**Background**

A company runs soil bins and field trials for space-mining firms, and builds its own test equipment. It needs a laboratory prototype of a six-legged mining rover that walks, rolls on wheels and holds on with spine claws. With it, customers can see how a machine might roam and anchor itself on the Moon or an asteroid.

**Goals**

- Change between walking, rolling and anchoring without being touched.
- Roll at 0.25 m/s on dry, loose soil.
- Anchor on rough ground, and lift a 0.5 kg stone about 70 mm across with one claw.
- Pass over stones 70 mm high while walking.
- Run for 0.7 h at an average of 135 W.
- Carry eight customers' circuit boards, each 60 x 60 x 12 mm, in separate bays.
- Keep the electronics in view while it works under radio control.
- Cut all drives from a button on the machine and by radio.

**Constraints**

- Three machines a year.
- One technician lifts it by the body: under 17 kg, and a body no more than 450 mm across.
- A gantry crosses the bin: no higher than 650 mm in any working stance.
- The highest point takes a careless sideways push of 50 N.
- Indoor use in dry, abrasive dust.
- The buyer's chargers and bench supplies give a nominal 11.1 V through XT60 connectors. The battery is changed with one hand tool.
- A middle-priced product: bought drives are accepted, special tooling is not.
- The maker has a general prototype workshop for machining, sheet metal, welding, wood, printing and electronics. Its suppliers cover castings, mouldings, rubber, gears, springs, circuit boards and surface treatment.

---

**Two sets of three feet**

Six legs can walk as two tripods: three feet carry while three step. I make one tripod wheels and the other claws, alternating round the body. A wheel and a claw on every leg would add three of each. At an estimated 0.9 kg apiece that is 5.4 kg, which takes a 15.7 kg machine past the 17 kg limit.

Each leg has three joints: swing, lift and knee. The hips also steer. At 60 degrees of swing the two front wheels run parallel to the rear one, so the wheels need no steering drives.

**What the legs can hold**

I size the legs for 15 kg. An even share on three feet is 147 / 3 = 49 N. A standard 40 x 20 servo stalls at 3.9 N m, which 49 N reaches only 80 mm from the lift axis. I choose a dual-shaft servo of 65 x 30 x 48, rated at 8.4 N m steady and 15 N m peak. It holds 49 N out to 8.4 / 49 = 171 mm.

The worst lift torque is estimated at 6.5 N m in walking and 8.2 N m with a claw stretched forward. At 17 kg the latter would be 9.3 N m, so the legs set a tighter mass limit than the buyer does.

**A body that grips each hip from both sides**

A foot 171 mm beyond the lift axis is 253 mm from the swing axis, which gives 49 x 0.253 = 12.4 N m at the hip. A single horn would tip on its edge, 20 mm from the far pair of its screws, and put about 310 N on each of the two. Held between two plates 58 mm apart, the same moment becomes 214 N at each plate. So the servo's horn and idler are screwed to two decks, and its case swings with the leg.

The hips stand at the corners of a hexagon 400 mm across. The bottom plate is 4 mm aluminium. The middle and top plates are clear acrylic, 6 mm each: aluminium there would hide the electronics. A top plate of 4 mm would be stressed to an estimated 38 MPa by a 50 N push on the tower, and acrylic breaks at about 70. Aluminium discs spread the hip screws' clamp over the acrylic.

**Links built round the servos**

The thigh holds two servos tail to tail. Their tails take 50 mm each of the 112 mm between axes, which leaves 12 mm for the leads. Cranked 4 mm aluminium brackets step from the 30 mm swing servo out to the lift servo's 58 mm horns.

Thigh and shin are sintered PA12. Eighteen of each a year can't pay for a mould, and powder needs no supports under hoods and grooves. At the knee nylon takes the torque, so that horn has its screws on a 30 mm circle: 15 N m gives 250 N a screw, against 375 N on 20 mm. Brass sleeves take the screws' clamp.

**Wheels with the motor inside**

A gearmotor beside the tyre would stand more than 80 mm out from its flank. Inside the wheel, it stands out 34 mm. A turned sleeve holds it, and a 45 x 58 x 7 bearing in the tyre's middle plane carries the weight. The motor's shaft passes the torque, through a flanged hub, and steadies the wheel against side loads.

Three motors at 1.5 N m on a 65 mm radius pull 69 N. Dry sand, taken at 0.3 of the weight, resists with 46 N. At 43 rpm the rover rolls at 0.29 m/s.

**Claws that close with one servo**

A servo for each pad would put six more servos, 0.43 kg, at the ends of the legs. Instead one disc in each claw drives three linkages. At 1.3 N m steady, each finger has 0.43 N m. At the weakest angle this is 25 N at the lever's top and 25 x 42 / 75 = 14 N at the spines. Three pads hold a 4.9 N stone if friction exceeds 0.12.

The crank pushes partly sideways. At stall, in the open claw, that is 53 N, acting 32 mm from the lever's top. Two bearings with centres 9 mm apart then take 53 x 32 / 9 + 84 / 2 = 230 N each at most, of the 490 N they bear.

Rigid spines would touch rough rock at only a few points. Each pad has eight sprung ones with 5 mm of travel, and their nails lean 35 degrees inward.

An ankle servo would keep the pads flat but add 0.18 kg to each claw leg. I leave it out. To anchor, the rover rises on its wheels, turns the claws upright and lets itself down on all nine pads.

**Bays in a tower**

Eight boards side by side would cover about 240 x 120 mm of the clear roof. I stack twelve octagonal trays, 128 mm across, on four rods. Each has 15 mm of clear height, and the lowest covers the main controller.

A board in the middle would lie across the display's lead. So it hangs 24 mm to one side, and the lead runs up 10 mm to the other. Only the boards' outline is known, not their holes: four angles under the lid hold the corners, and a cable tie goes round board and lid through two slots. The ties come in the box. In the top two bays the lead bends back to the display, which leaves nine for boards.

Closed nylon walls would hide the boards. Every second wall has a window of 42 x 9, with a pane of 2 mm acrylic glued inside to keep the dust out.

**Power and stopping**

A 10 Ah pack holds 111 Wh. With 85% of it used, 135 W lasts 0.7 h. Eighteen leg servos at 2.7 A draw 49 A, and all drives at their steady rating about 54 A, so the rail has a 60 A fuse and a 70 A relay. The stop button, main switch and controller each open the relay. Every servo has its own resettable fuse and keyed socket.

The pack slides in behind a door on two screws. A second XT60 on the deck also takes a bench supply.

**Leads across moving joints**

Each leg's four leads are tied to a post and cross the swing axis as a bundle. Lift and knee each have a loop of their own, sized for the joint's whole range. Split straps keep the leads in the thigh, so finished leads with plugs can be laid in.

**How the rest is made**

At three machines a year every mechanical piece comes from stock, powder or catalogue. Flat metal is laser-cut, the hip and wheel brackets are bent, round parts are turned, and only the claw's knuckle is milled from solid. In printed and laser-cut pieces, bearing and pin seats are bored, drilled or reamed afterwards.

**Assembly and service**

Feet are built first, then legs. The legs' lower pilots drop into the bottom plate, and the middle plate with its boards closes over the upper ones. The tower and top plate go on as one unit. Taking a leg off means lifting both upper decks. Opening a bay means taking the roof off and unstacking the trays.

**Check against the brief**

- Changing between walking, rolling and anchoring: provided for by the joints; to be tested.
- 0.25 m/s: not shown. The gearing gives 0.29 m/s at 12 V, but about 0.29 x 11.1 / 12 = 0.27 m/s on the pack, which leaves less than a tenth for slip. A faster gearing has to be worked out, then tested in soil.
- Anchoring: holding force to be tested. With no ankle, a walking claw stands on one pad, not three.
- 0.5 kg stone: claw and stone at full stretch need about 1.4 x 9.81 x 0.36 = 4.9 N m at the lift, plus the leg's own weight, within 8.4. Grip to be tested.
- 70 mm stones: missed. The belly's lowest corner clears just over 80 mm, but the lead loops at the hips hang to an estimated 44 mm. The walking stance must rise by 40 mm, which puts them at about 84 mm, to be measured with the leads fitted; the risk of tipping has to be worked out again for it. The step must rise too, as it now lifts the rear wheel by only about 47 mm.
- 0.7 h at 135 W: only just met by calculation, with 15% left in the pack; the average draw is to be tested.
- Eight boards: met, with nine bays. A board and the ties above and below it take 12 + 2 x 1.1 = 14.2 of the 15 mm. The boards' mass counts toward the legs' 15 kg.
- Electronics in view: met, though in part only from the side. The wheel board and half of the servo board show through the roof. The controller covers the other half, which is seen only from the side. The customers' boards and the controller are seen edge-on through the trays' windows.
- Radio control: provided for on the controller; to be tested.
- Stop by button and radio: both open the relay; to be tested. There are no brakes, so the body sinks on to its belly. It could crush a hand, so lifts and knees must be braked or damped when the power goes; how, with the legs already past their 15 kg, has to be worked out. The button's head is only 16 mm from the tower, so it is struck from above or behind.
- Under 17 kg: not shown yet. The estimate is 15.7 kg, of which 0.5 kg is leads; the 1.3 kg left must also cover the customers' boards, the dust covers and the brakes or dampers, so the whole has to be weighed. The legs' own limit of 15 kg is missed, even before the customers' boards go in. Walking then takes 6.5 x 15.7 / 15 = 6.8 N m at the lift, within 8.4, but a claw stretched forward takes 8.2 x 15.7 / 15 = 8.6 N m. Where mass can come off, or how far the claw may stretch, has to be worked out.
- Body within 450 mm: met, 400 mm.
- Under 650 mm: met, about 550 mm with the body risen. The joints could lift it higher, so the controller must be set to stop the body at this height.
- 50 N push: missed. The top plate bears it by calculation, at 38 x (4 / 6)² = 17 MPa, to be tested. But risen on its three wheels the rover tips: the push needs 50 x 0.55 / 154 = 0.18 m from the centre of mass to the edge of the feet's triangle. It has only about 0.16 x 0.40 / 0.70 = 0.09 m, as the parallel front wheels stand 0.16 m from the middle line, and the rear wheel 0.70 m behind them and 0.40 m from the centre. When it rolls or rises, the claws must be spread just above the ground to catch it; their reach has to be worked out.
- Dust: not shown. The bearings are sealed, but joints and claw linkages have no boots, and the boards lie open between the upper decks. Boots for the joints and linkages and a clear skirt round the boards have to be worked out, then tested.
- 11.1 V, XT60, battery change with one tool: met. The 3S pack has an XT60, and a 2 mm hexagon key undoes both screws of its door.
- Middle price: not costed, which must be done before release. No made piece needs a mould or die of its own.

The model that follows does not yet have the higher walking stance and step, the faster gearing, the dust covers, the brakes or dampers, the claws' catching reach or a remedy for the legs' load. All of them must be settled before its release.

design.py (build123d, millimetres) builds the pieces and their assembly, and ends with product, the parts list, where each made piece names the folder of its shop programs. Its other words: bodies: what moves as one, the first standing still; joins: how the copies of a body hold; joints: a tree, each at 0 in the pose drawn; stops: copies that meet at the end of a range; loops: pins that close a linkage; springs: their two ends; cables: drawn only; order: each copy with the way it comes from, and how far; show: about six seconds of the product at work; yearly: how many are made in a year; spec: the ratings, loads, sizes and flows of such a product; drives: what moves each axis; tools: tool points with their payload; balances: it walks, flies, swims or balances. Part 1 of 3:

FILE: design.py
"""Six-legged space mining rover: three wheel legs and three spine-claw legs round a hexagonal body."""

from collections import defaultdict
from functools import cache
from math import asin, cos, degrees, radians, sin, sqrt, tan

from build123d import *


# ---------------------------------------------------------------- sizes
CLEAR_M3, CLEAR_M4, CSK_M3 = 3.4, 4.5, 6.7
INSERT_L, BEND_R = 6, 5

# Leg servo, 65 x 30 x 48 dual-shaft class
SERVO_NOSE, SERVO_TAIL, SERVO_W, SERVO_H = 15, 50, 30, 48
HORN_D, HORN_T, HORN_SPAN, HORN_PCD = 26, 4.5, 58, 20
PILOT_SEAT, PILOT_PLAY, PILOT_H = 8, 0.1, 1.5  # a spigot on each horn centres what is screwed to it
KNEE_HORN_D, KNEE_PCD = 38, 30
SERVO_END_HOLES = [(-44, -10), (-44, 10)]  # in the horn and idler faces
SERVO_SIDE_HOLES = [(x, z) for x in (-22, -38) for z in (-12, 12)]
SERVO_TAP = 7
SERVO_LEAD_Z, SERVO_LEAD_IN = -10, 3
FOOT_LANE = -5  # the foot's lead runs between those of the servos

# Body: z runs up from the level of the lift axes
BODY_ACROSS, HIP_R = 400, 182
CORNER_R = BODY_ACROSS / 2 - HIP_R
APOTHEM = HIP_R * cos(radians(30)) + CORNER_R
BOTTOM_T, MIDDLE_T, TOP_T = 4, 6, 6
FLOOR_Z, CEILING_Z = -HORN_SPAN / 2, HORN_SPAN / 2
DECK_Z = CEILING_Z + MIDDLE_T
POST_D, POST_TAP, BODY_POST_L, BODY_POST_R = 8, 11, 96, 140
TIE_BUNDLE, TIE_Z = 13, 32  # a tie binds each leg's four leads to its post
ROOF_Z = DECK_Z + BODY_POST_L + TOP_T
SIDE_L, SIDE_T, SIDE_PILLAR, SIDE_RIB = 120, 3, 16, 8
SIDE_SLOT, SIDE_SLOT_Z = (46, 9), 26
SIDE_SCREWS = [(x * (SIDE_L - SIDE_PILLAR) / 2, SIDE_PILLAR / 2) for x in (-1, 1)]
SIDE_BOSSES = [(x / 3, y) for x, y in SIDE_SCREWS]  # two more screws, which the side under the tower takes
DOOR_SIDE, TOWER_SIDE, SWITCH_SIDE = 0, 1, 4
SWITCH_PANEL_T, ROCKER_X, ROCKER_CUT, ROCKER_TABS = 2, 30, (19.4, 13), 7
STOP_AT = (62, 135)  # on the top plate behind the tower, where no leg reaches
STOP_HOLE, STOP_NUT_Z, STOP_TABS = 16.3, 2, (8.8, 13.3)
STOP_PANEL_T, STOP_RECESS, STOP_RECESS_R = 3.2, 26, 0.5  # the button takes a panel of 3.5 at most, so its nut sits in a recess
SPARE_HOLES = [(-101, -38), (-101, -6), (-101, 26), (-79, 62), (-63, 95), (-52, 82)]
HIP_PLATE_D, HIP_PLATE_T = 34, 2
TOWER_POST, ACCESS_D = 2, 12  # the post under the tower goes on with the top plate; its lower screw passes the bottom plate
DECK_HOLE_AT, DECK_HOLE_D = (-62, -58), 48
LEG_ANGLES = [-90 + 60 * k for k in range(6)]
SIDE_ANGLES = [a + 30 for a in LEG_ANGLES]

# Power and boards
BATTERY, BATTERY_END, BATTERY_Y = (165, 60, 36), 137, 9  # 3S 10 Ah pack; its outer end and middle from the body's centre
CUSHION, CUSHION_Z = (50, 5.6, 14), 12  # foam of 8, squeezed; it leaves the pack room to swell
ROOF_CUSHIONS, SIDE_CUSHIONS = [(60, BATTERY_Y + y) for y in (-20, 20)], (15, 80)
HOLDER_L, HOLDER_WALL, HOLDER_Y, HOLDER_RAMP, FOOT_T = 150, 2, BATTERY_Y + CUSHION[1] / 2, 10, 4
HOLDER_SCREWS = [(x, HOLDER_Y + y) for x in (5, 85) for y in (-42, 42)]
PACK_SOCKET, PACK_PANEL = (125, -35, 29), (MIDDLE_T, 22, 48)  # the pack plugs in just behind the door
DOOR_L, DOOR_PLAY = 112, 0.3
DOOR_SCREWS = [(x, 0) for x, _ in SIDE_SCREWS]
RELAY_AT, RELAY_SCREWS = Location((-45, 45), 180), [(-20, 0)]
FUSE_BOX, FUSE_X, FUSE_SETBACK, FUSE_SCREWS = (50, 30, 44), -16, 12, [(-31, 0), (31, 0)]  # behind the switch plate
FUSE_WINDOW, FUSE_Z = (50, 40), 26  # the fuses pull out through it
FUSES = {"Main fuse": (-8, (8.9, 29.2, 34.3)), "Logic fuse": (11, (5.1, 19.1, 18.8))}  # ISO 8820-3 maxi and regular blades
REGULATOR_AT, REGULATOR_SCREWS = Location((60, 62), -30), [(0, -19), (0, 19)]
XT60_AT, XT60_CUT, XT60_PITCH = (-22, -22), (19.4, 12), 26
PCB_T, PCB_CORNER, STANDOFF_L, SPACER_L = 1.6, 3, 10, 5
SERVO_PCB, SERVO_PCB_AT = (160, 80), (25, 45)
SERVO_PCB_HOLES = [(x, y) for x in (-75, 75) for y in (-14, 14)]
SOCKET_PITCH, SOCKET_ROW = 13.5, 32  # JST VH
SOCKET_LEGS = {-1: [5, 5, 5, 0, 0, 0, 0, 1, 1, 1], 1: [4, 4, 4, 4, 3, 3, 3, 2, 2, 2, 2]}  # front and rear row
SERVO_SOCKETS = [(leg, ((i - (len(legs) - 1) / 2) * SOCKET_PITCH, row * SOCKET_ROW))
                 for row, legs in SOCKET_LEGS.items() for i, leg in enumerate(legs)]
SERVO_PCB_PORTS = {"power": (-62, -4), "wheel power": (-62, 13), "logic": (62, 0), "relay": (-28, -11), "stop": (40, 11)}
WHEEL_PCB, WHEEL_PCB_AT = (60, 80), (-102, 16)
WHEEL_PCB_HOLES = [(x, y) for x in (-25, 25) for y in (-35, 35)]
WHEEL_PCB_PORTS = {1: (-24, -20), 5: (-24, 0), 3: (-24, 20), "power": (8, 33), "logic": (23, -4)}
MAIN_PCB = (150, 130)
MAIN_PCB_PORTS = {"wheels": (-8, -18), "servos": (-20, -3), "supply": (12, -3), "display": (0, 10)}

# Tower
TOWER_AT, TOWER_AF, TOWER_WALL = (100, 42), 128, 3
TRAYS, TRAY_H, TRAY_LID, TRAY_HOLE, CAP_H = 12, 17, 2, 50, 11
TRAY_WINDOW, TRAY_PANE = (42, 9), (48, 13, 2)
NEST, NEST_Y, NEST_OPEN, NEST_RIB = 60.6, -24, 50, (1.6, 6)  # angles under the lid, round the corners of a customer's board
NEST_TIE, NEST_TIES = (2.5, 4), [(-31.8, -28), (31.8, -28)]  # slots for a tie round board and lid
ROD_PITCH, ROD_L, BOSS_D, COLLAR_D, COLLAR_H = 80, 232, 11, 7, 1.5
RODS = [(x * ROD_PITCH / 2, y * ROD_PITCH / 2) for x in (-1, 1) for y in (-1, 1)]
TOWER_WINDOW, TOWER_WINDOW_AT = (64, 32), (-4, -10)  # under the controller's sockets
DISPLAY, DISPLAY_GLASS, DISPLAY_PITCH = 50, (32, 20), 43
DISPLAY_SCREWS = [(x * DISPLAY_PITCH / 2, y * DISPLAY_PITCH / 2) for x in (-1, 1) for y in (-1, 1)]
TRAY_COLOURS = ["Blue", "Yellow", "Blue", "Navy", "Navy", "Green", "Red", "Green", "Purple", "Red", "Yellow", "Red"]

# Leg
COXA, FEMUR, AXLE = 82, 112, 177
HIP_T, HIP_H, HIP_START, HIP_CRANK, HIP_NOSE = 4, 40, 16, 50, 17
HIP_STEP, HIP_BEND, HIP_CORNER = (HORN_SPAN - SERVO_W) / 2, 60, 5
THIGH_W, THIGH_H, THIGH_START, THIGH_WEB, THIGH_PLAY = 56, 48, 8, 3, 0.15
THIGH_HOLE_AT, THIGH_HOLE = (84, 10), 11
THIGH_STRAP, STRAP_GAP = (10, 2), 4.5  # keeps the leads in the channel; they are laid in through its slanted gap
MIDDLE_STRAP, KNEE_STRAP = FEMUR / 2, FEMUR - 16  # the second keeps a wheel's lead close to the knee's axis
HIP_LOOP, REAR_LOOP = (53, 36), (59, 43)  # with the thigh level, a lead's loop begins so far behind and below the lift axis
CLAW_BOW = 21  # a claw's lead stands so far off the shin's cheek
SHIN_TOP, SHIN_END, SHIN_H, SHIN_W, SHIN_FLOOR = 36, 92, 56, 66, 6
SHIN_FORK, KNEE_SLEEVE = HORN_SPAN + 0.4, (3.2, 6, (SHIN_W - HORN_SPAN) / 2)  # the screws clamp brass on the horn, not nylon
SHIN_FRONT, SHIN_FRONT_T = (-22, 62), 3
SHIN_HANDLE, SHIN_WINDOW, SHIN_EYES = (-26, 8, 40), (53, 14, 36), (79, 17, 6)
SHIN_SLOT = (22, 32, 8)  # it ends short of the pilot's seat
FOOT_SCREWS = [(x, y) for x in (-18, 18) for y in (-16, 16)]
FOOT_PLATE_T = 4
FOOT_CABLE_D, BUSH_D, BUSH_BORE, BUSH_HEAD = 17.5, 14.3, 11.1, 16.7  # the claw servo's plug passes
SWING_RANGE, LIFT_RANGE, KNEE_RANGE = (-60, 60), (-50, 90), (-130, -10)  # at 60 the three wheels run parallel

# Wheel: z runs along the axle, away from the bracket, from the tyre's middle
TYRE_D, TYRE_W, TYRE_SHOULDER, TYRE_WALL, TREAD, TREAD_N = 130, 62, 23, 4.5, 1.5, 22
RIM_D, RIM_WALL, RIM_LIP, RIM_SEAT = 76, 3, 2, 28
BRACKET_REACH, BRACKET_BACK, BRACKET_END_R, BRACKET_CORNER = 50, 36, SHIN_H / 2, 4
MOTOR_D, MOTOR_L, MOTOR_FACE, MOTOR_PCD, MOTOR_PILOT, SHAFT_D, SHAFT_L = 36, 80, 15, 28, 22, 8, 20
MOTOR_SEAT, MOTOR_TAP, GEARBOX_L, SHAFT_FLAT = MOTOR_PILOT + 0.1, 7, 39.5, (1, 15)
SLEEVE_D, SLEEVE_BORE, SLEEVE_PCD, SLEEVE_PILOT, SLEEVE_NOSE, SLEEVE_WALL = 54, 36.5, 47, 39.5, 42, 3
SLEEVE_BACK, SLEEVE_SHOULDER, SLEEVE_TAP, SLEEVE_SEAT = FOOT_PLATE_T - BRACKET_REACH, 48, 8, SLEEVE_PILOT + 0.3
WHEEL_BEARING = (45, 58, 7)  # 6809
RIM_BEARING_SEAT = WHEEL_BEARING[1] - 0.09  # bored; the shoulders of sleeve and rim shut the bearing in
HUB_D, HUB_T, HUB_BOSS, HUB_L, HUB_PCD, HUB_Z, HUB_SET, HUB_BORE = 33, 4, 18, 16.5, 26, 20.5, 12.5, SHAFT_D + 0.02
HUB_SEAT, HUB_LEAD_IN = HUB_BOSS + 0.03, 0.5  # bored with the bearing's seat, so that the motor's shaft runs true to it
COUPLER, COUPLER_AT, COUPLER_LEAD_IN = (16, 8, 22), (63, 0, -53), 2  # a plug and socket hang in the loop of a front wheel's lead
REAR_LEG = 3  # its wheel stands close under the hip, so its plug lies between the thigh's straps and its knee's slack in the shin

# Claw: z runs up the shin from its end, x out along a finger
CLAW_PLATE_D, CLAW_POST_L, CLAW_POST_R = 116, 74, 50
ANCHOR_TOP, ANCHOR_T, ANCHOR_D, ANCHOR_ARM, ANCHOR_EYE = -FOOT_PLATE_T - CLAW_POST_L, 12, 78, 14, 7.5
MINI, MINI_NOSE, MINI_EARS, MINI_PITCH = (40.4, 20), 10.1, 56.5, (49.5, 10)  # standard-size servo
MINI_UP, MINI_DOWN, MINI_EAR_T, MINI_HORN_TOP, MINI_PCD = 10, 27, 2.5, 18.5, 14
MINI_PLUG, MINI_SOCKET, MINI_SOCKET_Z = (9.9, 3.9, 9), 5, -22  # its lead plugs in below the bracket once it is screwed down
MINI_MID = MINI_NOSE - MINI[0] / 2
MINI_SCREWS = [(MINI_MID + x * MINI_PITCH[0] / 2, y * MINI_PITCH[1] / 2) for x in (-1, 1) for y in (-1, 1)]
DISC_D, DISC_T, CRANK, CRANK_ANGLE, CRANK_RANGE = 41, 8, 15.5, 60, (20, 90)
CRANK_LINK, CRANK_LINK_T, LINK_W, PIN_D, PIN_HOLE = 29, 5, 9, 4, 4.1
SHORT_LINK, SHORT_LINK_T, SHORT_LINK_EYE, SHORT_LINK_HOLE = 20, 12, 18, PIN_D + 0.02
LINK_BEARING, LINK_FLANGE = (4, 13, 5), (15, 1)  # F624, one from each side, so that the pair takes the crank link's side thrust
LINK_SPAN = SHORT_LINK_T + 2 * LINK_FLANGE[1]
KNUCKLE, KNUCKLE_H, KNUCKLE_SLOT, KNUCKLE_ROOT, KNUCKLE_CORNER = 12, 8, SHORT_LINK_T + 0.5, 5, 2.2
WASHER_T, END_PLAY, CLIP_PLAY, PIN_SHANK = 0.8, 0.2, 0.3, PIN_D - 0.03
LINK_SEAT = LINK_BEARING[1] - 0.01
DISC_Z = ANCHOR_TOP + MINI_HORN_TOP
CRANK_LINK_Z = DISC_Z + DISC_T + WASHER_T
LINK_Z = CRANK_LINK_Z + CRANK_LINK_T + END_PLAY / 2 + WASHER_T + KNUCKLE_H / 2
KNUCKLE_R = CRANK * cos(radians(CRANK_ANGLE)) + sqrt(CRANK_LINK**2 - (CRANK * sin(radians(CRANK_ANGLE))) ** 2)
LEVER_R = KNUCKLE_R + KNUCKLE + SHORT_LINK
LEVER_UP, LEVER_DOWN, LEVER_W, LEVER_T, LEVER_FOOT = 42, 19, 24, 24, 8
LEVER_FORK, LEVER_FORK_TOP, LEVER_SLOT = ANCHOR_ARM + 0.6, 14, 6  # round the anchor bracket's arm, and above it
LEVER_JAW, LEVER_JAW_FLOOR = LINK_SPAN + 1.6, LEVER_UP - SHORT_LINK_EYE / 2 - 2  # round the short link
PIVOT_Z = LINK_Z - LEVER_UP
PIN_HEAD, CLIP_GROOVE, PIN_TAIL = (9, 1.5), (3.2, 0.7), 1.6
NECK, NECK_H, PAD, PAD_H, PAD_ROUND = (28, LEVER_T), 11, (45, 72), 29, 9
SOLE_Z, FINGERS = PIVOT_Z - LEVER_DOWN - NECK_H - PAD_H, (0, 120, 240)
PAD_BOLTS, LIMIT_SCREWS, LIMIT_T = [(-6, 0), (6, 0)], [(0, -22), (0, 22)], 2
SPINES = [(x, y) for x in (-15, 15) for y in (-25.5, -8.5, 8.5, 25.5)]
SPINE_HEAD, SPINE_HEAD_H, SPINE_STEM, SPINE_STEM_L, SPINE_PLAY, SPINE_TRAVEL = 10, 18, 7, 7, 0.5, 5
LIMIT_PLAY, SPRING_SEAT = 0.8, 12  # the spring stands in a bore of the spine's head
PAD_DRAIN = 3
SPRING_D, SPRING_WIRE, SPRING_L, SPRING_FREE, SPRING_COILS = 5, 0.4, 14, 18, 8
NAIL_D, NAIL_L, NAIL_IN, NAIL_LEAN = 2, 20, 9, 35
NAIL_AT = Location((-2.3, 0, -SPINE_STEM_L), (0, NAIL_LEAN, 0))

BODY_HEIGHT, BODY_PITCH = 138, 6
POSE = [(15, None, -105), (-23, 65, -98), (-3, None, -128), (2, 36, None), (-44, None, -113), (41, 58, -103)]
WALKING = (None, -120)  # lift and knee at work: the feet are tucked in, which spares the servos
RISEN, RISEN_BODY = (None, -105), (192, 0)  # to anchor, the wheel legs lift the body to this height, and level it
UPRIGHT = (38, -128)  # the claws then stand square on the ground
FOOT_TURN = [0, 180, 180, 0, 0, 0]  # the right-hand feet face the other way

UP = (Align.CENTER, Align.CENTER, Align.MIN)
DOWN = (Align.CENTER, Align.CENTER, Align.MAX)


def ring(diameter, count=4, start=45, centre=(0, 0)):
    """Points on a pitch circle."""
    angles = [radians(start + 360 * k / count) for k in range(count)]
    return [(centre[0] + diameter / 2 * cos(a), centre[1] + diameter / 2 * sin(a)) for a in angles]


def placed(place, points):
    """Plan points of a part, as they lie on the plate that carries it."""
    return [tuple((place * Pos(*p)).position)[:2] for p in points]


HIPS = ring(2 * HIP_R, 6, LEG_ANGLES[0])
BODY_POSTS = ring(2 * BODY_POST_R, 6, LEG_ANGLES[0])
DECK_POSTS = [at for k, at in enumerate(BODY_POSTS) if k != TOWER_POST]
SIDES = [Rot(0, 0, a + 90) * Pos(0, -APOTHEM) for a in SIDE_ANGLES]
BATTERY_AT = Rot(0, 0, SIDE_ANGLES[DOOR_SIDE])
PACK_SOCKET_AT = Location(PACK_SOCKET, (0, 90, 0))
FUSE_AT = SIDES[SWITCH_SIDE] * Pos(FUSE_X, FUSE_SETBACK + FUSE_BOX[1] / 2)
HIP_HORN_HOLES = [p for hip, a in zip(HIPS, LEG_ANGLES) for p in ring(HORN_PCD, 4, a + 45, hip)]
SIDE_HOLES = [p for side in SIDES for p in placed(side, SIDE_SCREWS)]
BOSS_HOLES = placed(SIDES[TOWER_SIDE], SIDE_BOSSES)
BOTTOM_TAPS = (placed(BATTERY_AT, HOLDER_SCREWS) + placed(RELAY_AT, RELAY_SCREWS)
               + placed(FUSE_AT, FUSE_SCREWS) + placed(REGULATOR_AT, REGULATOR_SCREWS))
STANDOFFS = placed(Pos(*SERVO_PCB_AT), SERVO_PCB_HOLES) + placed(Pos(*WHEEL_PCB_AT), WHEEL_PCB_HOLES)
XT60_SCREWS = ring(XT60_PITCH, 2, 0, XT60_AT)
CLAW_POSTS = ring(2 * CLAW_POST_R, 3, 60)


# ---------------------------------------------------------------- body
def deck_outline():
    with BuildSketch() as outline:
        RegularPolygon(APOTHEM, 6, major_radius=False, rotation=30)
        fillet(outline.vertices(), CORNER_R)
    return outline.sketch


@cache
def make_bottom_plate():
    with BuildPart() as plate:
        extrude(deck_outline(), amount=BOTTOM_T)
        with Locations(*HIP_HORN_HOLES):
            Hole(CLEAR_M3 / 2)
        with Locations(*HIPS):
            Hole(PILOT_SEAT / 2)
        with Locations(*SIDE_HOLES):
            Hole(CLEAR_M4 / 2)
        with Locations(*BOTTOM_TAPS):
            Hole(3 / 2)  # M3
        with Locations(BODY_POSTS[TOWER_POST]):
            Hole(ACCESS_D / 2)
    return plate.part


@cache
def make_middle_plate():
    with BuildPart() as plate:
        extrude(deck_outline(), amount=MIDDLE_T)
        with Locations(*HIP_HORN_HOLES, *STANDOFFS, *XT60_SCREWS):
            Hole(CLEAR_M3 / 2)
        with Locations(*SIDE_HOLES, *BOSS_HOLES, *BODY_POSTS):
            Hole(CLEAR_M4 / 2)
        with Locations(*HIPS):
            Hole(PILOT_SEAT / 2)
        with Locations(DECK_HOLE_AT):
            Hole(DECK_HOLE_D / 2)
        with BuildSketch(), Locations(XT60_AT):
            RectangleRounded(*XT60_CUT, 1)
        extrude(amount=MIDDLE_T, mode=Mode.SUBTRACT)
    return plate.part


@cache
def make_top_plate():
    with BuildPart() as plate:
        extrude(deck_outline(), amount=TOP_T)
        with Locations(*BODY_POSTS, *placed(Pos(*TOWER_AT), RODS), *SPARE_HOLES):
            Hole(CLEAR_M4 / 2)
        with Locations(STOP_AT):
            Cylinder(STOP_RECESS / 2, TOP_T - STOP_PANEL_T, align=UP, mode=Mode.SUBTRACT)
            fillet(plate.edges(Select.LAST).sort_by(Axis.Z)[-1], STOP_RECESS_R)
            Hole(STOP_HOLE / 2)
        with BuildSketch(), Locations(TOWER_AT), Locations(TOWER_WINDOW_AT):
            RectangleRounded(*TOWER_WINDOW, 6)
        extrude(amount=TOP_T, mode=Mode.SUBTRACT)
    return plate.part


@cache
def make_hip_plate():
    """Spreads the clamp of a hip's four screws over the acrylic."""
    with BuildPart() as plate:
        Cylinder(HIP_PLATE_D / 2, HIP_PLATE_T, align=UP)
        with Locations(*ring(HORN_PCD)):
            Hole(CLEAR_M3 / 2)
    return plate.part


def side_blank(wall):
    """A ribbed panel with a pillar at each end, whose inserts take both deck plates."""
    with BuildPart() as side:
        with BuildSketch():
            with Locations((0, SIDE_RIB / 2)):
                Rectangle(SIDE_L - SIDE_PILLAR, SIDE_RIB)
            with Locations(*SIDE_SCREWS):
                RectangleRounded(SIDE_PILLAR, SIDE_PILLAR, 7)
        extrude(amount=HORN_SPAN)
        with Locations((0, wall + SIDE_RIB / 2, HORN_SPAN / 2)):
            Box(SIDE_L - 2 * SIDE_PILLAR, SIDE_RIB, HORN_SPAN - 2 * SIDE_T, mode=Mode.SUBTRACT)
        with Locations(*[(x, y, z) for x, y in SIDE_SCREWS for z in (0, HORN_SPAN)]):
            Hole(5 / 2, INSERT_L + 2)  # M4 inserts
    return side.part


@cache
def make_side_plate():
    blank = side_blank(SIDE_T)
    with BuildPart() as side:
        add(blank)
        with BuildSketch(Plane.XZ), Locations((0, SIDE_SLOT_Z)):
            RectangleRounded(*SIDE_SLOT, 1.5)
        extrude(amount=-SIDE_T, mode=Mode.SUBTRACT)
        with Locations((0, 0, HORN_SPAN)), Locations(*SIDE_BOSSES):
            Box(BOSS_D, BOSS_D, INSERT_L + 4, align=DOWN)
            Hole(5 / 2, INSERT_L + 2)  # M4 inserts
    return side.part


@cache
def make_battery_door():
    """A cover on the holder's pillars; a stirrup on its back presses a cushion on the pack."""
    reach = APOTHEM - BATTERY_END - CUSHION[1]
    with BuildPart() as door:
        with Locations((0, SIDE_T / 2, HORN_SPAN / 2)):
            Box(DOOR_L, SIDE_T, HORN_SPAN - 2 * DOOR_PLAY)
        chamfer(door.edges().filter_by(Axis.Z).group_by(Axis.Y)[0], 1)
        with BuildSketch(Plane.XZ):
            with Locations((0, SIDE_SLOT_Z)):
                RectangleRounded(*SIDE_SLOT, 1.5)
            with Locations((0, HORN_SPAN / 2)), Locations(*DOOR_SCREWS):
                Circle(CLEAR_M3 / 2)
        extrude(amount=-SIDE_T, mode=Mode.SUBTRACT)
        with BuildSketch(Plane.XY.offset(CUSHION_Z)), Locations((BATTERY_Y, reach / 2)):
            Rectangle(CUSHION[0], reach)
            Rectangle(CUSHION[0] - 2 * SIDE_T, reach - 2 * SIDE_T, mode=Mode.SUBTRACT)
        extrude(amount=CUSHION[2] / 2, both=True)
    return door.part


@cache
def make_switch_plate():
    blank = side_blank(SWITCH_PANEL_T)
    with BuildPart() as side:
        add(blank)
        with BuildSketch(Plane.XZ):
            with Locations((FUSE_X, FUSE_Z)):
                RectangleRounded(*FUSE_WINDOW, 4)
            with Locations((ROCKER_X, HORN_SPAN / 2)):
                Rectangle(*ROCKER_CUT)
        extrude(amount=-SWITCH_PANEL_T, mode=Mode.SUBTRACT)
    return side.part


def post(length):
    with BuildPart() as rod:
        Cylinder(POST_D / 2, length, align=UP)
        chamfer(rod.edges().filter_by(GeomType.CIRCLE), 0.4)
        with Locations((0, 0, 0), (0, 0, length)):
            Hole(4 / 2, POST_TAP)  # M4
    return rod.part


@cache
def make_body_post():
    return post(BODY_POST_L)


@cache
def make_battery_holder():  # a tunnel for the pack, with two pillars that join the decks at the door
    width, height = BATTERY[1] + CUSHION[1], BATTERY[2] + CUSHION[1]
    start, face = BATTERY_END - BATTERY[0], APOTHEM - SIDE_T
    middle, mouth = start - HOLDER_WALL + HOLDER_L / 2, start - HOLDER_WALL + HOLDER_L
    pillars = [(APOTHEM - depth, y) for y, depth in SIDE_SCREWS]
    with BuildPart() as holder:
        with Locations((middle, HOLDER_Y)):
            Box(HOLDER_L, width + 2 * HOLDER_WALL, height + 2 * HOLDER_WALL, align=UP)
        with Locations((middle + HOLDER_WALL, HOLDER_Y, HOLDER_WALL)):
            Box(HOLDER_L, width, height, align=UP, mode=Mode.SUBTRACT)
        chamfer(holder.faces().sort_by(Axis.X)[-1].inner_wires()[0].edges(), 1)
        with BuildSketch(Plane.XZ):  # the sill, which ramps up from the door
            Polygon((mouth - HOLDER_WALL, 0), (face, 0), (face, 0.4), (face - HOLDER_RAMP, HOLDER_WALL),
                    (mouth - HOLDER_WALL, HOLDER_WALL), align=None)
        extrude(amount=pillars[1][1], both=True)
        with BuildSketch():
            with Locations(*pillars):
                RectangleRounded(SIDE_PILLAR, SIDE_PILLAR, 7)
            with Locations((APOTHEM, 0)):
                Rectangle(2 * SIDE_T, 2 * SIDE_L, mode=Mode.SUBTRACT)
        extrude(amount=HORN_SPAN)
        with Locations(*[(x, y, z) for x, y in pillars for z in (0, HORN_SPAN)]):
            Hole(5 / 2, INSERT_L + 2)  # M4 inserts
        with Locations(*[Location((face, y, HORN_SPAN / 2), (0, 90, 0)) for y, _ in DOOR_SCREWS]):
            Hole(4 / 2, INSERT_L + 2)  # M3 inserts
        with Locations(PACK_SOCKET[:2]):
            Box(*PACK_PANEL, align=(Align.MAX, Align.CENTER, Align.MIN))
        with BuildSketch(PACK_SOCKET_AT):
            RectangleRounded(*XT60_CUT, 1)
            with Locations(*ring(XT60_PITCH, 2, 0)):
                Circle(CLEAR_M3 / 2)
        extrude(amount=-PACK_PANEL[0], mode=Mode.SUBTRACT)
        with BuildSketch():
            with Locations(*HOLDER_SCREWS):
                RectangleRounded(14, 16, 3)
                Circle(CLEAR_M3 / 2, mode=Mode.SUBTRACT)
        extrude(amount=FOOT_T)
        with BuildSketch(Plane.XY.offset(height)), Locations((middle, HOLDER_Y)), GridLocations(66, 0, 2, 1):
            RectangleRounded(50, 24, 6)  # windows for cooling
        extrude(amount=height, mode=Mode.SUBTRACT)
    return holder.part


def circuit_board(size, holes, hole_d):
    with BuildPart() as board:
        with BuildSketch():
            RectangleRounded(*size, PCB_CORNER)
            with Locations(*holes):
                Circle(hole_d / 2, mode=Mode.SUBTRACT)
        extrude(amount=PCB_T)
    return board.part


@cache
def make_servo_board():
    return circuit_board(SERVO_PCB, SERVO_PCB_HOLES, 3.2)


@cache
def make_wheel_board():
    return circuit_board(WHEEL_PCB, WHEEL_PCB_HOLES, 3.2)


@cache
def make_controller_board():
    return circuit_board(MAIN_PCB, RODS, 4.3)


# ---------------------------------------------------------------- tower
def tower_shell(height, lid, edge):
    """An octagonal lid with a skirt and four bosses, counterbored for the collars of the tray below."""
    with BuildPart() as shell:
        with BuildSketch():
            RegularPolygon(TOWER_AF / 2, 8, major_radius=False, rotation=22.5)
        extrude(amount=height)
        chamfer(shell.faces().sort_by(Axis.Z)[-1].edges(), edge)
        with BuildSketch():
            RegularPolygon(TOWER_AF / 2 - TOWER_WALL, 8, major_radius=False, rotation=22.5)
            with Locations(*RODS):
                Circle(BOSS_D / 2, mode=Mode.SUBTRACT)
        extrude(amount=height - lid, mode=Mode.SUBTRACT)
        with Locations(*RODS):
            Hole(COLLAR_D / 2 + 0.3, COLLAR_H + 0.2)
    return shell.part


@cache
def make_tray():
    shell = tower_shell(TRAY_H, TRAY_LID, 0.8)
    with BuildPart() as tray:
        add(shell)
        with Locations((0, 0, TRAY_H)), Locations(*RODS):
            Cylinder(COLLAR_D / 2, COLLAR_H, align=UP)
        chamfer(tray.edges().group_by(Axis.Z)[-1], 0.3)
        with Locations(*RODS):
            Hole(CLEAR_M4 / 2)
        Hole(TRAY_HOLE / 2)  # cable way
        with Locations((0, 0, (TRAY_H - TRAY_LID) / 2)), PolarLocations(TOWER_AF / 2, 4):
            Box(3 * TOWER_WALL, *TRAY_WINDOW, mode=Mode.SUBTRACT)
        with BuildSketch(Plane.XY.offset(TRAY_H - TRAY_LID)), Locations((0, NEST_Y)):
            Rectangle(NEST + 2 * NEST_RIB[0], NEST + 2 * NEST_RIB[0])
            Rectangle(NEST, NEST, mode=Mode.SUBTRACT)
            Rectangle(NEST_OPEN, 2 * NEST, mode=Mode.SUBTRACT)
            Rectangle(2 * NEST, NEST_OPEN, mode=Mode.SUBTRACT)
        extrude(amount=-NEST_RIB[1])
        with BuildSketch(), Locations(*NEST_TIES):
            Rectangle(*NEST_TIE)
        extrude(amount=TRAY_H, mode=Mode.SUBTRACT)
    return tray.part


@cache
def make_tray_pane():
    with BuildPart() as pane:
        Box(*TRAY_PANE, align=UP)
    return pane.part


@cache
def make_tower_cap():
    shell = tower_shell(CAP_H, 4, 1.5)
    with BuildPart() as cap:
        add(shell)
        with Locations((0, 0, 2)), Locations(*DISPLAY_SCREWS):
            Cylinder(3, CAP_H - 4, align=UP)
        with Locations((0, 0, CAP_H)):
            Box(DISPLAY + 0.6, DISPLAY + 0.6, PCB_T, align=DOWN, mode=Mode.SUBTRACT)
            with Locations(*DISPLAY_SCREWS):
                Hole(1.7 / 2)  # pilots for 2.2 screws
        Hole(18 / 2)  # the display's plug
        with Locations(*RODS):
            Hole(5 / 2, COLLAR_H + INSERT_L + 1.5)  # M4 inserts
    return cap.part


# ---------------------------------------------------------------- leg
@cache
def make_hip_bracket():
    """Cranked plate: x along the hip from the swing axis, z out from the side of the first servo."""
    end, lean, back = COXA + HIP_NOSE, HIP_STEP / tan(radians(HIP_BEND)), HIP_T * tan(radians(HIP_BEND / 2))
    inner = [(HIP_CRANK, 0), (HIP_CRANK + lean, HIP_STEP)]
    outer = [(x - back, z + HIP_T) for x, z in inner[::-1]]
    with BuildPart() as bracket:
        with BuildSketch(Plane.XZ) as section:
            Polygon((HIP_START, 0), *inner, (end, HIP_STEP), (end, HIP_STEP + HIP_T), *outer, (HIP_START, HIP_T), align=None)
            for corner, radius in zip(inner + outer, (BEND_R + HIP_T, BEND_R) * 2):
                fillet(section.vertices().sort_by_distance((*corner, 0))[0], radius)
        extrude(amount=HIP_H / 2, both=True)
        corners = bracket.edges().filter_by(Axis.Z).group_by(Axis.X)
        fillet(corners[0] + corners[-1], HIP_CORNER)
        with Locations(*[(-x, y) for x, y in SERVO_SIDE_HOLES], *ring(HORN_PCD, centre=(COXA, 0))):
            Hole(CLEAR_M3 / 2)
        with Locations((COXA, 0)):
            Hole(PILOT_SEAT / 2)
    return bracket.part


THIGH_SCREWS = [(x, z) for hole, z in SERVO_END_HOLES for x in (-hole, FEMUR + hole)]


@cache
def make_thigh():
    """Channel for two servos, tail to tail: x from the lift axis to the knee, z toward its back."""
    length, inner = FEMUR - THIGH_START, SERVO_H + 2 * THIGH_PLAY
    with BuildPart() as thigh:
        with BuildSketch(Plane.YZ.offset(THIGH_START)) as section:
            Rectangle(THIGH_W, THIGH_H)
            fillet(section.vertices().group_by(Axis.Y)[-1], 2)
            with Locations((0, -THIGH_WEB)):
                Rectangle(inner - 6, THIGH_H, mode=Mode.SUBTRACT)
            Rectangle(inner, SERVO_W + 2 * THIGH_PLAY, mode=Mode.SUBTRACT)  # the rails take the servos' torque
        extrude(amount=length)
        rails = thigh.edges().filter_by(Axis.Y).filter_by(lambda edge: abs(edge.center().Z) < SERVO_W / 2 + 1 and abs(edge.center().Y) < inner / 2)
        chamfer(rails, 0.6)  # lead-ins for the servos
        with Locations(*[(x, 0, -THIGH_H / 2) for x in (MIDDLE_STRAP, KNEE_STRAP)]):
            Box(THIGH_STRAP[0], THIGH_W, THIGH_STRAP[1], align=UP)
            Box(3 * THIGH_STRAP[0], STRAP_GAP, THIGH_STRAP[1], rotation=(0, 0, 45), align=UP, mode=Mode.SUBTRACT)
        with BuildSketch(Plane.XZ), Locations((FEMUR, 0)):  # the back runs on as a hood over the knee servo's nose
            Circle(THIGH_H / 2)
            Circle(THIGH_H / 2 - THIGH_WEB, mode=Mode.SUBTRACT)
            with Locations((0, SERVO_W / 2 + 1)):
                Rectangle(THIGH_H, THIGH_H, align=(Align.MIN, Align.MIN), mode=Mode.INTERSECT)
        extrude(amount=SERVO_H / 2, both=True)
        with BuildSketch(Plane.XZ.offset(inner / 2), Plane.XZ.offset(-THIGH_W / 2)):  # room for the horns
            Circle(HORN_D / 2 + 1.5)
            with Locations((FEMUR, 0)):
                Circle(KNEE_HORN_D / 2 + 0.7)
        extrude(amount=(THIGH_W - inner) / 2, mode=Mode.SUBTRACT)
        with BuildSketch(), Locations(THIGH_HOLE_AT):
            RectangleRounded(THIGH_HOLE, THIGH_HOLE, 2)
        extrude(amount=THIGH_H, mode=Mode.SUBTRACT)
        with Locations(*[Plane((x, s * THIGH_W / 2, z), z_dir=(0, s, 0)) for x, z in THIGH_SCREWS for s in (-1, 1)]):
            CounterSinkHole(CLEAR_M3 / 2, CSK_M3 / 2, 5, 90)
    return thigh.part


@cache
def make_shin():
    """Open box on the knee's horns: x from the knee to the foot, z toward its front plate."""
    with BuildPart() as shin:
        with BuildSketch(Plane.XZ) as cheek:
            with Locations(((SHIN_END - SHIN_TOP) / 2, 0)):
                Rectangle(SHIN_END + SHIN_TOP, SHIN_H)
            fillet(cheek.vertices().group_by(Axis.X)[0], 8)
            with Locations((SHIN_HANDLE[0], 0)):
                RectangleRounded(*SHIN_HANDLE[1:], 3, mode=Mode.SUBTRACT)
            with Locations((SHIN_SLOT[0], 0)):
                SlotOverall(*SHIN_SLOT[1:], mode=Mode.SUBTRACT)
            with Locations((SHIN_WINDOW[0], 0)):
                RectangleRounded(*SHIN_WINDOW[1:], 4, mode=Mode.SUBTRACT)
            with Locations((SHIN_EYES[0], -SHIN_EYES[1]), SHIN_EYES[:2]):
                Circle(SHIN_EYES[2] / 2, mode=Mode.SUBTRACT)
            with Locations(*ring(KNEE_PCD)):
                Circle(KNEE_SLEEVE[1] / 2, mode=Mode.SUBTRACT)
        extrude(amount=SHIN_W / 2, both=True)
        with Locations((SHIN_END - SHIN_FLOOR, 0)):
            Box(2 * SHIN_END, SHIN_FORK, SHIN_H, align=(Align.MAX, Align.CENTER, Align.CENTER), mode=Mode.SUBTRACT)
        with Locations((sum(SHIN_FRONT) / 2, 0, SHIN_H / 2)):
            Box(SHIN_FRONT[1] - SHIN_FRONT[0], SHIN_FORK, SHIN_FRONT_T, align=DOWN)
        floor = shin.edges().filter_by(Axis.Z).filter_by_position(Axis.X, SHIN_END - SHIN_FLOOR, SHIN_END - SHIN_FLOOR)
        fillet(floor, 3)
        with BuildSketch(Plane.XZ):  # the horns' pilots slide up these grooves from the back, and seat in their ends
            SlotCenterPoint((0, -SHIN_H / 2), (0, 0), PILOT_SEAT + 0.2)
        extrude(amount=SHIN_FORK / 2 + PILOT_H, both=True, mode=Mode.SUBTRACT)
        with BuildSketch(Plane.YZ), Locations((0, -SHIN_H / 2)):  # lead-ins for the horns
            Trapezoid(SHIN_FORK + 1.6, 2, 45, align=(Align.CENTER, Align.MIN))
        extrude(amount=KNEE_HORN_D / 2, both=True, mode=Mode.SUBTRACT)
        with BuildSketch(Plane.YZ.offset(SHIN_END)):
            Circle(FOOT_CABLE_D / 2)
            with Locations(*FOOT_SCREWS):
                Circle(CLEAR_M4 / 2)
        extrude(amount=-SHIN_FLOOR, mode=Mode.SUBTRACT)
    return shin.part


# ---------------------------------------------------------------- wheel
AXLE_DROP = AXLE - SHIN_END


@cache
def make_wheel_bracket():
    """Angle under the shin: its top face is z = 0, its leg hangs at +x."""
    t, inside = FOOT_PLATE_T, BRACKET_REACH - FOOT_PLATE_T
    with BuildPart() as bracket:
        with BuildSketch(Plane.XZ) as section:
            bottom = -AXLE_DROP - BRACKET_END_R
            Polygon((-BRACKET_BACK, 0), (-BRACKET_BACK, -t), (inside, -t), (inside, bottom), (BRACKET_REACH, bottom),
                    (BRACKET_REACH, 0), align=None)
            fillet(section.vertices().sort_by_distance((inside, -t, 0))[0], BEND_R)
            fillet(section.vertices().sort_by_distance((BRACKET_REACH, 0, 0))[0], BEND_R + t)
        extrude(amount=SHIN_H / 2, both=True)
        with BuildSketch(Plane.YZ):
            SlotCenterPoint((0, 0), (0, -AXLE_DROP), 2 * BRACKET_END_R)
        extrude(amount=BRACKET_REACH, both=True, mode=Mode.INTERSECT)
        fillet(bracket.edges().filter_by(Axis.Z).group_by(Axis.X)[0], BRACKET_CORNER)
        with BuildSketch(Plane.YZ), Locations((0, -AXLE_DROP)):
            Circle(SLEEVE_SEAT / 2)
            with Locations(*ring(SLEEVE_PCD)):
                Circle(CLEAR_M3 / 2)
        extrude(amount=BRACKET_REACH, mode=Mode.SUBTRACT)
        with Locations(*FOOT_SCREWS):
            Hole(CLEAR_M4 / 2, t)
    return bracket.part


def sleeve_profile():
    """Radius and z of the motor sleeve's outside, from its pilot to its nose."""
    seat, half, nose = WHEEL_BEARING[0] / 2 + 0.005, WHEEL_BEARING[2] / 2, MOTOR_FACE + SLEEVE_WALL
    pilot, body = SLEEVE_PILOT / 2, SLEEVE_D / 2
    return [(pilot - 0.4, SLEEVE_BACK - 3), (pilot, SLEEVE_BACK - 2.6), (pilot, SLEEVE_BACK), (body - 0.4, SLEEVE_BACK),
            (body, SLEEVE_BACK + 0.4), (body, -half - 3), (SLEEVE_SHOULDER / 2, -half - 1.5), (SLEEVE_SHOULDER / 2, -half),
            (seat, -half), (seat, half + 0.5), (SLEEVE_NOSE / 2, half + 6), (SLEEVE_NOSE / 2, nose - 0.5),
            (SLEEVE_NOSE / 2 - 0.5, nose)]


@cache
def make_motor_sleeve():
    outside = sleeve_profile()
    with BuildPart() as sleeve:
        with BuildSketch(Plane.XZ):
            Polygon(*outside, (MOTOR_SEAT / 2, outside[-1][1]), (MOTOR_SEAT / 2, MOTOR_FACE),
                    (SLEEVE_BORE / 2, MOTOR_FACE), (SLEEVE_BORE / 2, outside[0][1] + 0.4), (SLEEVE_BORE / 2 + 0.4, outside[0][1]), align=None)
        revolve(axis=Axis.Z)
        with Locations((0, 0, MOTOR_FACE)), Locations(*ring(MOTOR_PCD)):
            Hole(CLEAR_M3 / 2, SLEEVE_WALL)
        with Locations((0, 0, SLEEVE_BACK)), Locations(*ring(SLEEVE_PCD)):
            Hole(3 / 2, SLEEVE_TAP)  # M3
    return sleeve.part


@cache
def make_wheel_hub():
    with BuildPart() as hub:
        Cylinder(HUB_D / 2, HUB_T, align=UP)
        Cylinder(HUB_BOSS / 2, HUB_L, align=UP)
        chamfer(hub.edges().group_by(Axis.Z)[-1], 0.5)
        with Locations(Location((0, 0, 0), (180, 0, 0)), (0, 0, HUB_L)):
            CounterSinkHole(HUB_BORE / 2, HUB_BORE / 2 + 0.3, HUB_L / 2, 90)
        with Locations(*ring(HUB_PCD)):
            Hole(3 / 2)  # M3
        with Locations(Location((0, 0, HUB_SET), (0, 90, 0))):
            Cylinder(4 / 2, HUB_BOSS, align=UP, mode=Mode.SUBTRACT)  # M4 set screw on the shaft's flat, outside the rim
    return hub.part


@cache
def make_rim():
    r, web, lip = RIM_D / 2, HUB_Z + HUB_T, RIM_SEAT + RIM_LIP
    seat, half, pilot = RIM_BEARING_SEAT / 2, WHEEL_BEARING[2] / 2, HUB_SEAT / 2
    with BuildPart() as rim:
        with BuildSketch(Plane.XZ):
            Polygon((pilot + HUB_LEAD_IN, web), (seat - 1.8, web), (seat - 1.8, half), (seat, half), (seat, -half - 1),
                    (seat + 0.8, -half - 2), (seat + RIM_WALL, -half - 2), (seat + RIM_WALL, web), (r - RIM_WALL, web),
                    (r - RIM_WALL, -lip), (r + RIM_LIP, -lip), (r + RIM_LIP, -RIM_SEAT), (r, -RIM_SEAT), (r, RIM_SEAT),
                    (r + RIM_LIP, RIM_SEAT), (r + RIM_LIP, lip), (r - RIM_WALL, lip), (r - RIM_WALL, web + HUB_T),
                    (pilot, web + HUB_T), (pilot, web + HUB_LEAD_IN), align=None)
        revolve(axis=Axis.Z)
        with BuildSketch(Plane.XY.offset(-half)), PolarLocations((seat + r) / 2, 8):
            Rectangle(r - seat - RIM_WALL, 2.5)  # ribs round the bearing's seat
        extrude(amount=web + half)
        with BuildSketch(Plane.XY.offset(web + HUB_T)), PolarLocations(r - 11, 8):
            Rectangle(19, 4)  # spokes
        extrude(amount=lip - web - HUB_T)
        with Locations(*ring(HUB_PCD)):
            Hole(CLEAR_M3 / 2)
    return rim.part


def tyre_section(wall):
    """Half-round section from the rim outward, less a wall."""
    r, half = RIM_D / 2, TYRE_W / 2 - wall
    with BuildSketch(Plane.XZ) as section:
        knee = TYRE_D / 2 - TYRE_SHOULDER - 1
        Polygon((r, wall - RIM_SEAT), (r + RIM_LIP, wall - RIM_SEAT), (knee, -half), (TYRE_D / 2 - wall, -half),
                (TYRE_D / 2 - wall, half), (knee, half), (r + RIM_LIP, RIM_SEAT - wall), (r, RIM_SEAT - wall), align=None)
        fillet(section.vertices().group_by(Axis.X)[-1], TYRE_SHOULDER - wall)
    return section.sketch


@cache
def make_tyre():
    with BuildPart() as tyre:
        revolve(tyre_section(0), axis=Axis.Z)
        for side in (-1, 1):  # chevron grooves
            with PolarLocations(TYRE_D / 2 - 8, TREAD_N, start_angle=side * 90 / TREAD_N):
                with Locations(Location((0, 0, side * 14), (side * 35, 0, 0))):
                    Box(24, 2.5, 28, mode=Mode.SUBTRACT)
        Cylinder(TYRE_D, 2, mode=Mode.SUBTRACT)  # centre groove
        revolve(tyre_section(TREAD), axis=Axis.Z)
        revolve(tyre_section(TYRE_WALL), axis=Axis.Z, mode=Mode.SUBTRACT)
    return tyre.part


@cache
def make_tyre_foam():
    with BuildPart() as foam:
        revolve(tyre_section(TYRE_WALL), axis=Axis.Z)
    return foam.part


# ---------------------------------------------------------------- claw
@cache
def make_claw_plate():
    with BuildPart() as plate:
        Cylinder(CLAW_PLATE_D / 2, FOOT_PLATE_T, align=UP)
        with Locations(*FOOT_SCREWS, *CLAW_POSTS):
            Hole(CLEAR_M4 / 2)
        Hole(BUSH_D / 2)  # the cable's bush
    return plate.part


@cache
def make_claw_post():
    return post(CLAW_POST_L)


@cache
def make_anchor_bracket():
    """Carries the servo, three posts and the three levers; its top face is z = 0."""
    pivot = PIVOT_Z - ANCHOR_TOP
    with BuildPart() as bracket:
        with BuildSketch():
            Circle(ANCHOR_D / 2)
            with PolarLocations(CLAW_POST_R / 2, 3, start_angle=60):
                SlotCenterToCenter(CLAW_POST_R, 24)
        extrude(amount=-ANCHOR_T)
        for turn in FINGERS:
            with BuildSketch(Plane.XZ.rotated((0, 0, turn))):
                Polygon((22, 0), (22, -ANCHOR_T), (ANCHOR_D / 2, -ANCHOR_T), (LEVER_R, pivot - ANCHOR_EYE), (LEVER_R, pivot + ANCHOR_EYE),
                        (28, pivot + ANCHOR_EYE), align=None)
                with Locations((LEVER_R, pivot)):
                    Circle(ANCHOR_EYE)
                    Circle(PIN_HOLE / 2, mode=Mode.SUBTRACT)
            extrude(amount=ANCHOR_ARM / 2, both=True)
        with Locations((MINI_MID, 0)):
            Box(MINI[0] + 0.5, MINI[1] + 0.5, ANCHOR_T, align=DOWN, mode=Mode.SUBTRACT)
        with Locations(*MINI_SCREWS):
            Hole(2.8 / 2)  # pilots for 3.5 screws
        with Locations(*CLAW_POSTS):
            Hole(CLEAR_M4 / 2)
    return bracket.part


@cache
def make_drive_disc():
    with BuildPart() as disc:
        Cylinder(DISC_D / 2, DISC_T, align=UP)
        with Locations(*ring(2 * CRANK, 3, 0)):
            Hole(3 / 2)  # M3
        with Locations((0, 0, DISC_T)), Locations(*ring(MINI_PCD)):
            CounterSinkHole(CLEAR_M3 / 2, CSK_M3 / 2, DISC_T, 90)
    return disc.part


@cache
def make_crank_link():
    with BuildPart() as link:
        with BuildSketch():
            SlotCenterPoint((CRANK_LINK / 2, 0), (0, 0), LINK_W)
        extrude(amount=CRANK_LINK_T)
        with Locations((0, 0), (CRANK_LINK, 0)):
            Hole(PIN_HOLE / 2)
    return link.part


@cache
def make_knuckle():
    """Joins the level links to the upright ones: a shoulder screw at the origin, a level pin in its fork."""
    with BuildPart() as knuckle:
        with BuildSketch() as plan:
            with Locations((KNUCKLE / 2, 0)):
                Rectangle(KNUCKLE + LINK_W, LEVER_T)
            fillet(plan.vertices().group_by(Axis.X)[0], LINK_W / 2)
            with Locations((KNUCKLE_ROOT + KNUCKLE, 0)):
                RectangleRounded(2 * KNUCKLE, KNUCKLE_SLOT, KNUCKLE_CORNER, mode=Mode.SUBTRACT)
        extrude(amount=KNUCKLE_H / 2, both=True)
        Hole(3 / 2)  # M3
        with Locations(Location((KNUCKLE, 0, 0), (90, 0, 0))):
            Hole(PIN_D / 2)  # reamed
    return knuckle.part


@cache
def make_short_link():
    """A broad link, whose long eye and two bearings keep the knuckle on the finger's line."""
    small, large = LINK_W / 2, SHORT_LINK_EYE / 2
    flare = asin((large - small) / SHORT_LINK)
    flank = [(x - r * sin(flare), r * cos(flare)) for x, r in ((SHORT_LINK, large), (0, small))]
    with BuildPart() as link:
        with BuildSketch():
            Polygon(*flank, *[(x, -y) for x, y in flank[::-1]], align=None)
            Circle(small)
            with Locations((SHORT_LINK, 0)):
                Circle(large)
        extrude(amount=SHORT_LINK_T)
        Hole(SHORT_LINK_HOLE / 2)  # reamed
        with Locations((SHORT_LINK, 0)):
            Hole(LINK_SEAT / 2)  # reamed; the bearings are pressed in up to their flanges
    return link.part

@cache
def make_lever():
    """Forked lever about its pivot; the pad is bolted under its foot."""
    top = LEVER_W / 2 - 3
    with BuildPart() as lever:
        with BuildSketch(Plane.XZ):
            Polygon((-LEVER_W / 2, -LEVER_DOWN), (LEVER_W / 2, -LEVER_DOWN), (LEVER_W / 2, 0), (top, LEVER_UP),
                    (-top, LEVER_UP), (-LEVER_W / 2, 0), align=None)
            with Locations((0, LEVER_UP)):
                Circle(top)
        extrude(amount=LEVER_T / 2, both=True)
        with Locations((0, 0, LEVER_FOOT - LEVER_DOWN)):
            Box(LEVER_W, LEVER_FORK, LEVER_FORK_TOP + LEVER_DOWN - LEVER_FOOT, align=UP, mode=Mode.SUBTRACT)
            Box(LEVER_W, LEVER_SLOT, 2 * LEVER_UP, align=UP, mode=Mode.SUBTRACT)
        with Locations((0, 0, LEVER_JAW_FLOOR)):
            Box(LEVER_W, LEVER_JAW, LEVER_UP, align=UP, mode=Mode.SUBTRACT)
        with Locations(Location((0, 0, LEVER_UP), (90, 0, 0))):
            Cylinder(3.1, LEVER_T)  # bosses outside the bearings' inner rings
            Cylinder(3.1, LINK_SPAN + 2 * END_PLAY, mode=Mode.SUBTRACT)
        with Locations(*[Location((0, 0, z), (90, 0, 0)) for z in (0, LEVER_UP)]):
            Hole(PIN_D / 2)  # reamed
        with Locations((0, 0, -LEVER_DOWN)), Locations(*PAD_BOLTS):
            Hole(4 / 2, LEVER_FOOT)  # M3 inserts
    return lever.part


@cache
def make_lever_pin():
    """A headed pin through the lever or the knuckle, grooved for its clip."""
    with BuildPart() as pin:
        Cylinder(PIN_HEAD[0] / 2, PIN_HEAD[1], align=UP)
        Cylinder(PIN_SHANK / 2, LEVER_T + CLIP_PLAY + CLIP_GROOVE[1] + PIN_TAIL, align=DOWN)
        chamfer(pin.edges().group_by(Axis.Z)[0], 0.4)
        with BuildSketch(Plane.XY.offset(-LEVER_T - CLIP_PLAY)):
            Circle(PIN_D)
            Circle(CLIP_GROOVE[0] / 2, mode=Mode.SUBTRACT)  # groove for DIN 6799 3.2
        extrude(amount=-CLIP_GROOVE[1], mode=Mode.SUBTRACT)
    return pin.part


@cache
def make_pad():
    """The spines' array base; its underside is z = 0."""
    with BuildPart() as pad:
        with BuildSketch():
            RectangleRounded(*PAD, 3)
        extrude(amount=PAD_H)
        with BuildSketch(Plane.YZ) as crown:
            Rectangle(PAD[1], PAD_H, align=(Align.CENTER, Align.MIN))
            fillet(crown.vertices().group_by(Axis.Y)[-1], PAD_ROUND)
        extrude(amount=PAD[0], both=True, mode=Mode.INTERSECT)
        with BuildSketch(Plane.XY.offset(PAD_H)):
            RectangleRounded(*NECK, 2)
        extrude(amount=NECK_H)
        with Locations(*SPINES):
            Box(SPINE_HEAD + SPINE_PLAY, SPINE_HEAD + SPINE_PLAY, SPINE_HEAD_H + SPINE_TRAVEL, align=UP, mode=Mode.SUBTRACT)
            Hole(SPRING_D / 2 + 0.3, SPRING_SEAT + SPRING_L)
        with Locations(*[Location(p, (180, 0, 0)) for p in PAD_BOLTS]):
            CounterBoreHole(CLEAR_M3 / 2, 6.2 / 2, PAD_H + 1)
        with Locations(*LIMIT_SCREWS):
            Hole(2.3 / 2)  # pilots for 2.9 screws
        with Locations(Location((-PAD[0] / 2, 0, PAD_H / 2), (0, -90, 0))):
            Hole(PAD_DRAIN / 2, PAD[0] / 2 + PAD_BOLTS[0][0])  # from the inner face into a bolt's well
    return pad.part


@cache
def make_limiting_plate():
    with BuildPart() as plate:
        with BuildSketch():
            RectangleRounded(*PAD, 3)
            with Locations(*SPINES):
                Rectangle(SPINE_HEAD + LIMIT_PLAY, SPINE_STEM + LIMIT_PLAY, mode=Mode.SUBTRACT)
            with Locations(*PAD_BOLTS):
                Circle(6.2 / 2, mode=Mode.SUBTRACT)  # the pad's bolts pass here
            with Locations(*LIMIT_SCREWS):
                Circle(3.2 / 2, mode=Mode.SUBTRACT)
        extrude(amount=LIMIT_T)
    return plate.part


@cache
def make_spine():
    """Square slider; the pad guides its long head, whose shoulders rest on the limiting plate at z = 0."""
    with BuildPart() as spine:
        Box(SPINE_HEAD, SPINE_HEAD, SPINE_HEAD_H, align=UP)
        Box(SPINE_HEAD, SPINE_STEM, SPINE_STEM_L, align=DOWN)
        ends = spine.edges().group_by(Axis.Z)
        chamfer(ends[0] + ends[-1], 0.5)
        with Locations((0, 0, SPINE_HEAD_H)):
            Hole(SPRING_D / 2 + 0.3, SPINE_HEAD_H - SPRING_SEAT)
        with Locations(NAIL_AT):
            Hole(NAIL_D / 2 + 0.05, NAIL_IN)  # drilled; the nail is set in epoxy
    return spine.part


@cache
def make_spine_spring():
    return tube(SPRING_D - 2 * SPRING_WIRE, SPRING_D, SPRING_L)


# ---------------------------------------------------------------- bought units
def tube(bore, outside, length):
    with BuildPart() as part:
        Cylinder(outside / 2, length, align=UP)
        Hole(bore / 2)
    return part.part


@cache
def make_leg_servo_case():
    with BuildPart() as case:
        with BuildSketch(), Locations(((SERVO_NOSE - SERVO_TAIL) / 2, 0)):
            RectangleRounded(SERVO_NOSE + SERVO_TAIL, SERVO_W, 3)
        extrude(amount=SERVO_H / 2, both=True)
        with BuildSketch(Plane.XY.offset(-6), Plane.XY.offset(6)), Locations(((SERVO_NOSE - SERVO_TAIL) / 2, 0)):
            Rectangle(2 * SERVO_TAIL, 2 * SERVO_W)
            RectangleRounded(SERVO_NOSE + SERVO_TAIL - 0.8, SERVO_W - 0.8, 2.6, mode=Mode.SUBTRACT)
        extrude(amount=0.3, both=True, mode=Mode.SUBTRACT)  # seams of the three shells
        Hole(8.1 / 2)
        with Locations((-SERVO_TAIL, 0, SERVO_LEAD_Z)):
            Box(2 * SERVO_LEAD_IN, 7, 10, mode=Mode.SUBTRACT)  # the lead's outlet
        with Locations(*[(x, y, s * SERVO_H / 2) for x, y in SERVO_END_HOLES for s in (-1, 1)]):
            Hole(3 / 2, SERVO_TAP)
        with Locations(*[Location((x, s * SERVO_W / 2, z), (90, 0, 0)) for x, z in SERVO_SIDE_HOLES for s in (-1, 1)]):
            Hole(3 / 2, SERVO_TAP)
    return case.part


@cache
def make_leg_servo_output(horn_d, pcd):
    with BuildPart() as output:
        Cylinder(8 / 2, HORN_SPAN)
        with Locations(*[(0, 0, s * (HORN_SPAN - HORN_T) / 2) for s in (-1, 1)]):
            Cylinder(horn_d / 2, HORN_T)
        with Locations(*[(0, 0, s * HORN_SPAN / 2) for s in (-1, 1)]):
            Cylinder((PILOT_SEAT - PILOT_PLAY) / 2, 2 * PILOT_H)
        ends = output.edges().group_by(Axis.Z)
        chamfer(ends[0] + ends[-1], 0.4)
        with Locations(*[(0, 0, s * (SERVO_H / 2 + 1.1)) for s in (-1, 1)]):
            Cylinder(6, 2)
        with Locations(*ring(pcd)):
            Hole(3 / 2)
    return output.part


@cache
def make_claw_servo_case():
    with BuildPart() as case:
        with BuildSketch(Plane.XY.offset(-MINI_DOWN)), Locations((MINI_MID, 0)):
            RectangleRounded(*MINI, 1.5)
        extrude(amount=MINI_DOWN + MINI_UP)
        with BuildSketch():
            with Locations((MINI_MID, 0)):
                RectangleRounded(MINI_EARS, MINI[1] - 1.5, 1.5)
            with Locations(*MINI_SCREWS):
                Circle(4.2 / 2, mode=Mode.SUBTRACT)
        extrude(amount=MINI_EAR_T)
        Cylinder(13 / 2, MINI_UP + 2, align=UP)
        with Locations((0, 0, MINI_UP)):
            Hole(6 / 2, 6)
        with Locations((MINI_NOSE, 0, MINI_SOCKET_Z)):
            Box(2 * MINI_SOCKET, MINI_PLUG[0] - 0.05, MINI_PLUG[1] - 0.05, mode=Mode.SUBTRACT)
    return case.part


@cache
def make_claw_servo_plug():
    with BuildPart() as plug:
        Box(*MINI_PLUG, align=UP)
        chamfer(plug.edges().group_by(Axis.Z)[0], 0.4)
    return plug.part


@cache
def make_claw_servo_output():
    with BuildPart() as output, Locations((0, 0, MINI_HORN_TOP)):
        Cylinder(20 / 2, 4, align=DOWN)
        Cylinder(9 / 2, MINI_HORN_TOP - MINI_UP - 2.1, align=DOWN)
        Cylinder(5.9 / 2, MINI_HORN_TOP - MINI_UP + 5.9, align=DOWN)
        with Locations(*ring(MINI_PCD)):
            Hole(3 / 2)
    return output.part


@cache
def make_gearmotor():
    with BuildPart() as motor:
        Cylinder(MOTOR_D / 2, GEARBOX_L, align=DOWN)
        Cylinder(MOTOR_D / 2 - 0.2, MOTOR_L, align=DOWN)  # motor and encoder cap
        fillet(motor.edges().group_by(Axis.Z)[0], 2)
        Cylinder(MOTOR_PILOT / 2, 2.5, align=UP)
        Hole(SHAFT_D / 2 + 0.05, 10)
        with Locations(*ring(MOTOR_PCD)):
            Hole(3 / 2, MOTOR_TAP)
    return motor.part


@cache
def make_gearmotor_shaft():
    with BuildPart() as shaft:
        with Locations((0, 0, SHAFT_L)):
            Cylinder(SHAFT_D / 2, SHAFT_L + 9.9, align=DOWN)
        with Locations((SHAFT_D / 2, 0, SHAFT_L)):
            Box(2 * SHAFT_FLAT[0], SHAFT_D, SHAFT_FLAT[1], align=DOWN, mode=Mode.SUBTRACT)
    return shaft.part


@cache
def make_wheel_coupler():
    with BuildPart() as coupler:
        Box(COUPLER[0] - 2, COUPLER[1] - 2, COUPLER[2])
        Box(*COUPLER[:2], COUPLER[2] / 2, align=UP)
        with Locations((0, COUPLER[1] / 2)):
            Box(4, 3, COUPLER[2] / 2)  # latch
        with Locations((0, 0, -COUPLER[2] / 2), (0, 0, COUPLER[2] / 2)):
            Hole(MOTOR_CABLE / 2, COUPLER_LEAD_IN)
    return coupler.part


@cache
def make_inner_ring(bore, outside, width):
    with BuildPart() as inner:
        Cylinder((bore + 0.32 * (outside - bore)) / 2, width, align=UP)
        Hole(bore / 2)
        with Locations((0, 0, width / 2)):
            Torus((bore + outside) / 4, 0.15 * (outside - bore) + 0.1, mode=Mode.SUBTRACT)
    return inner.part
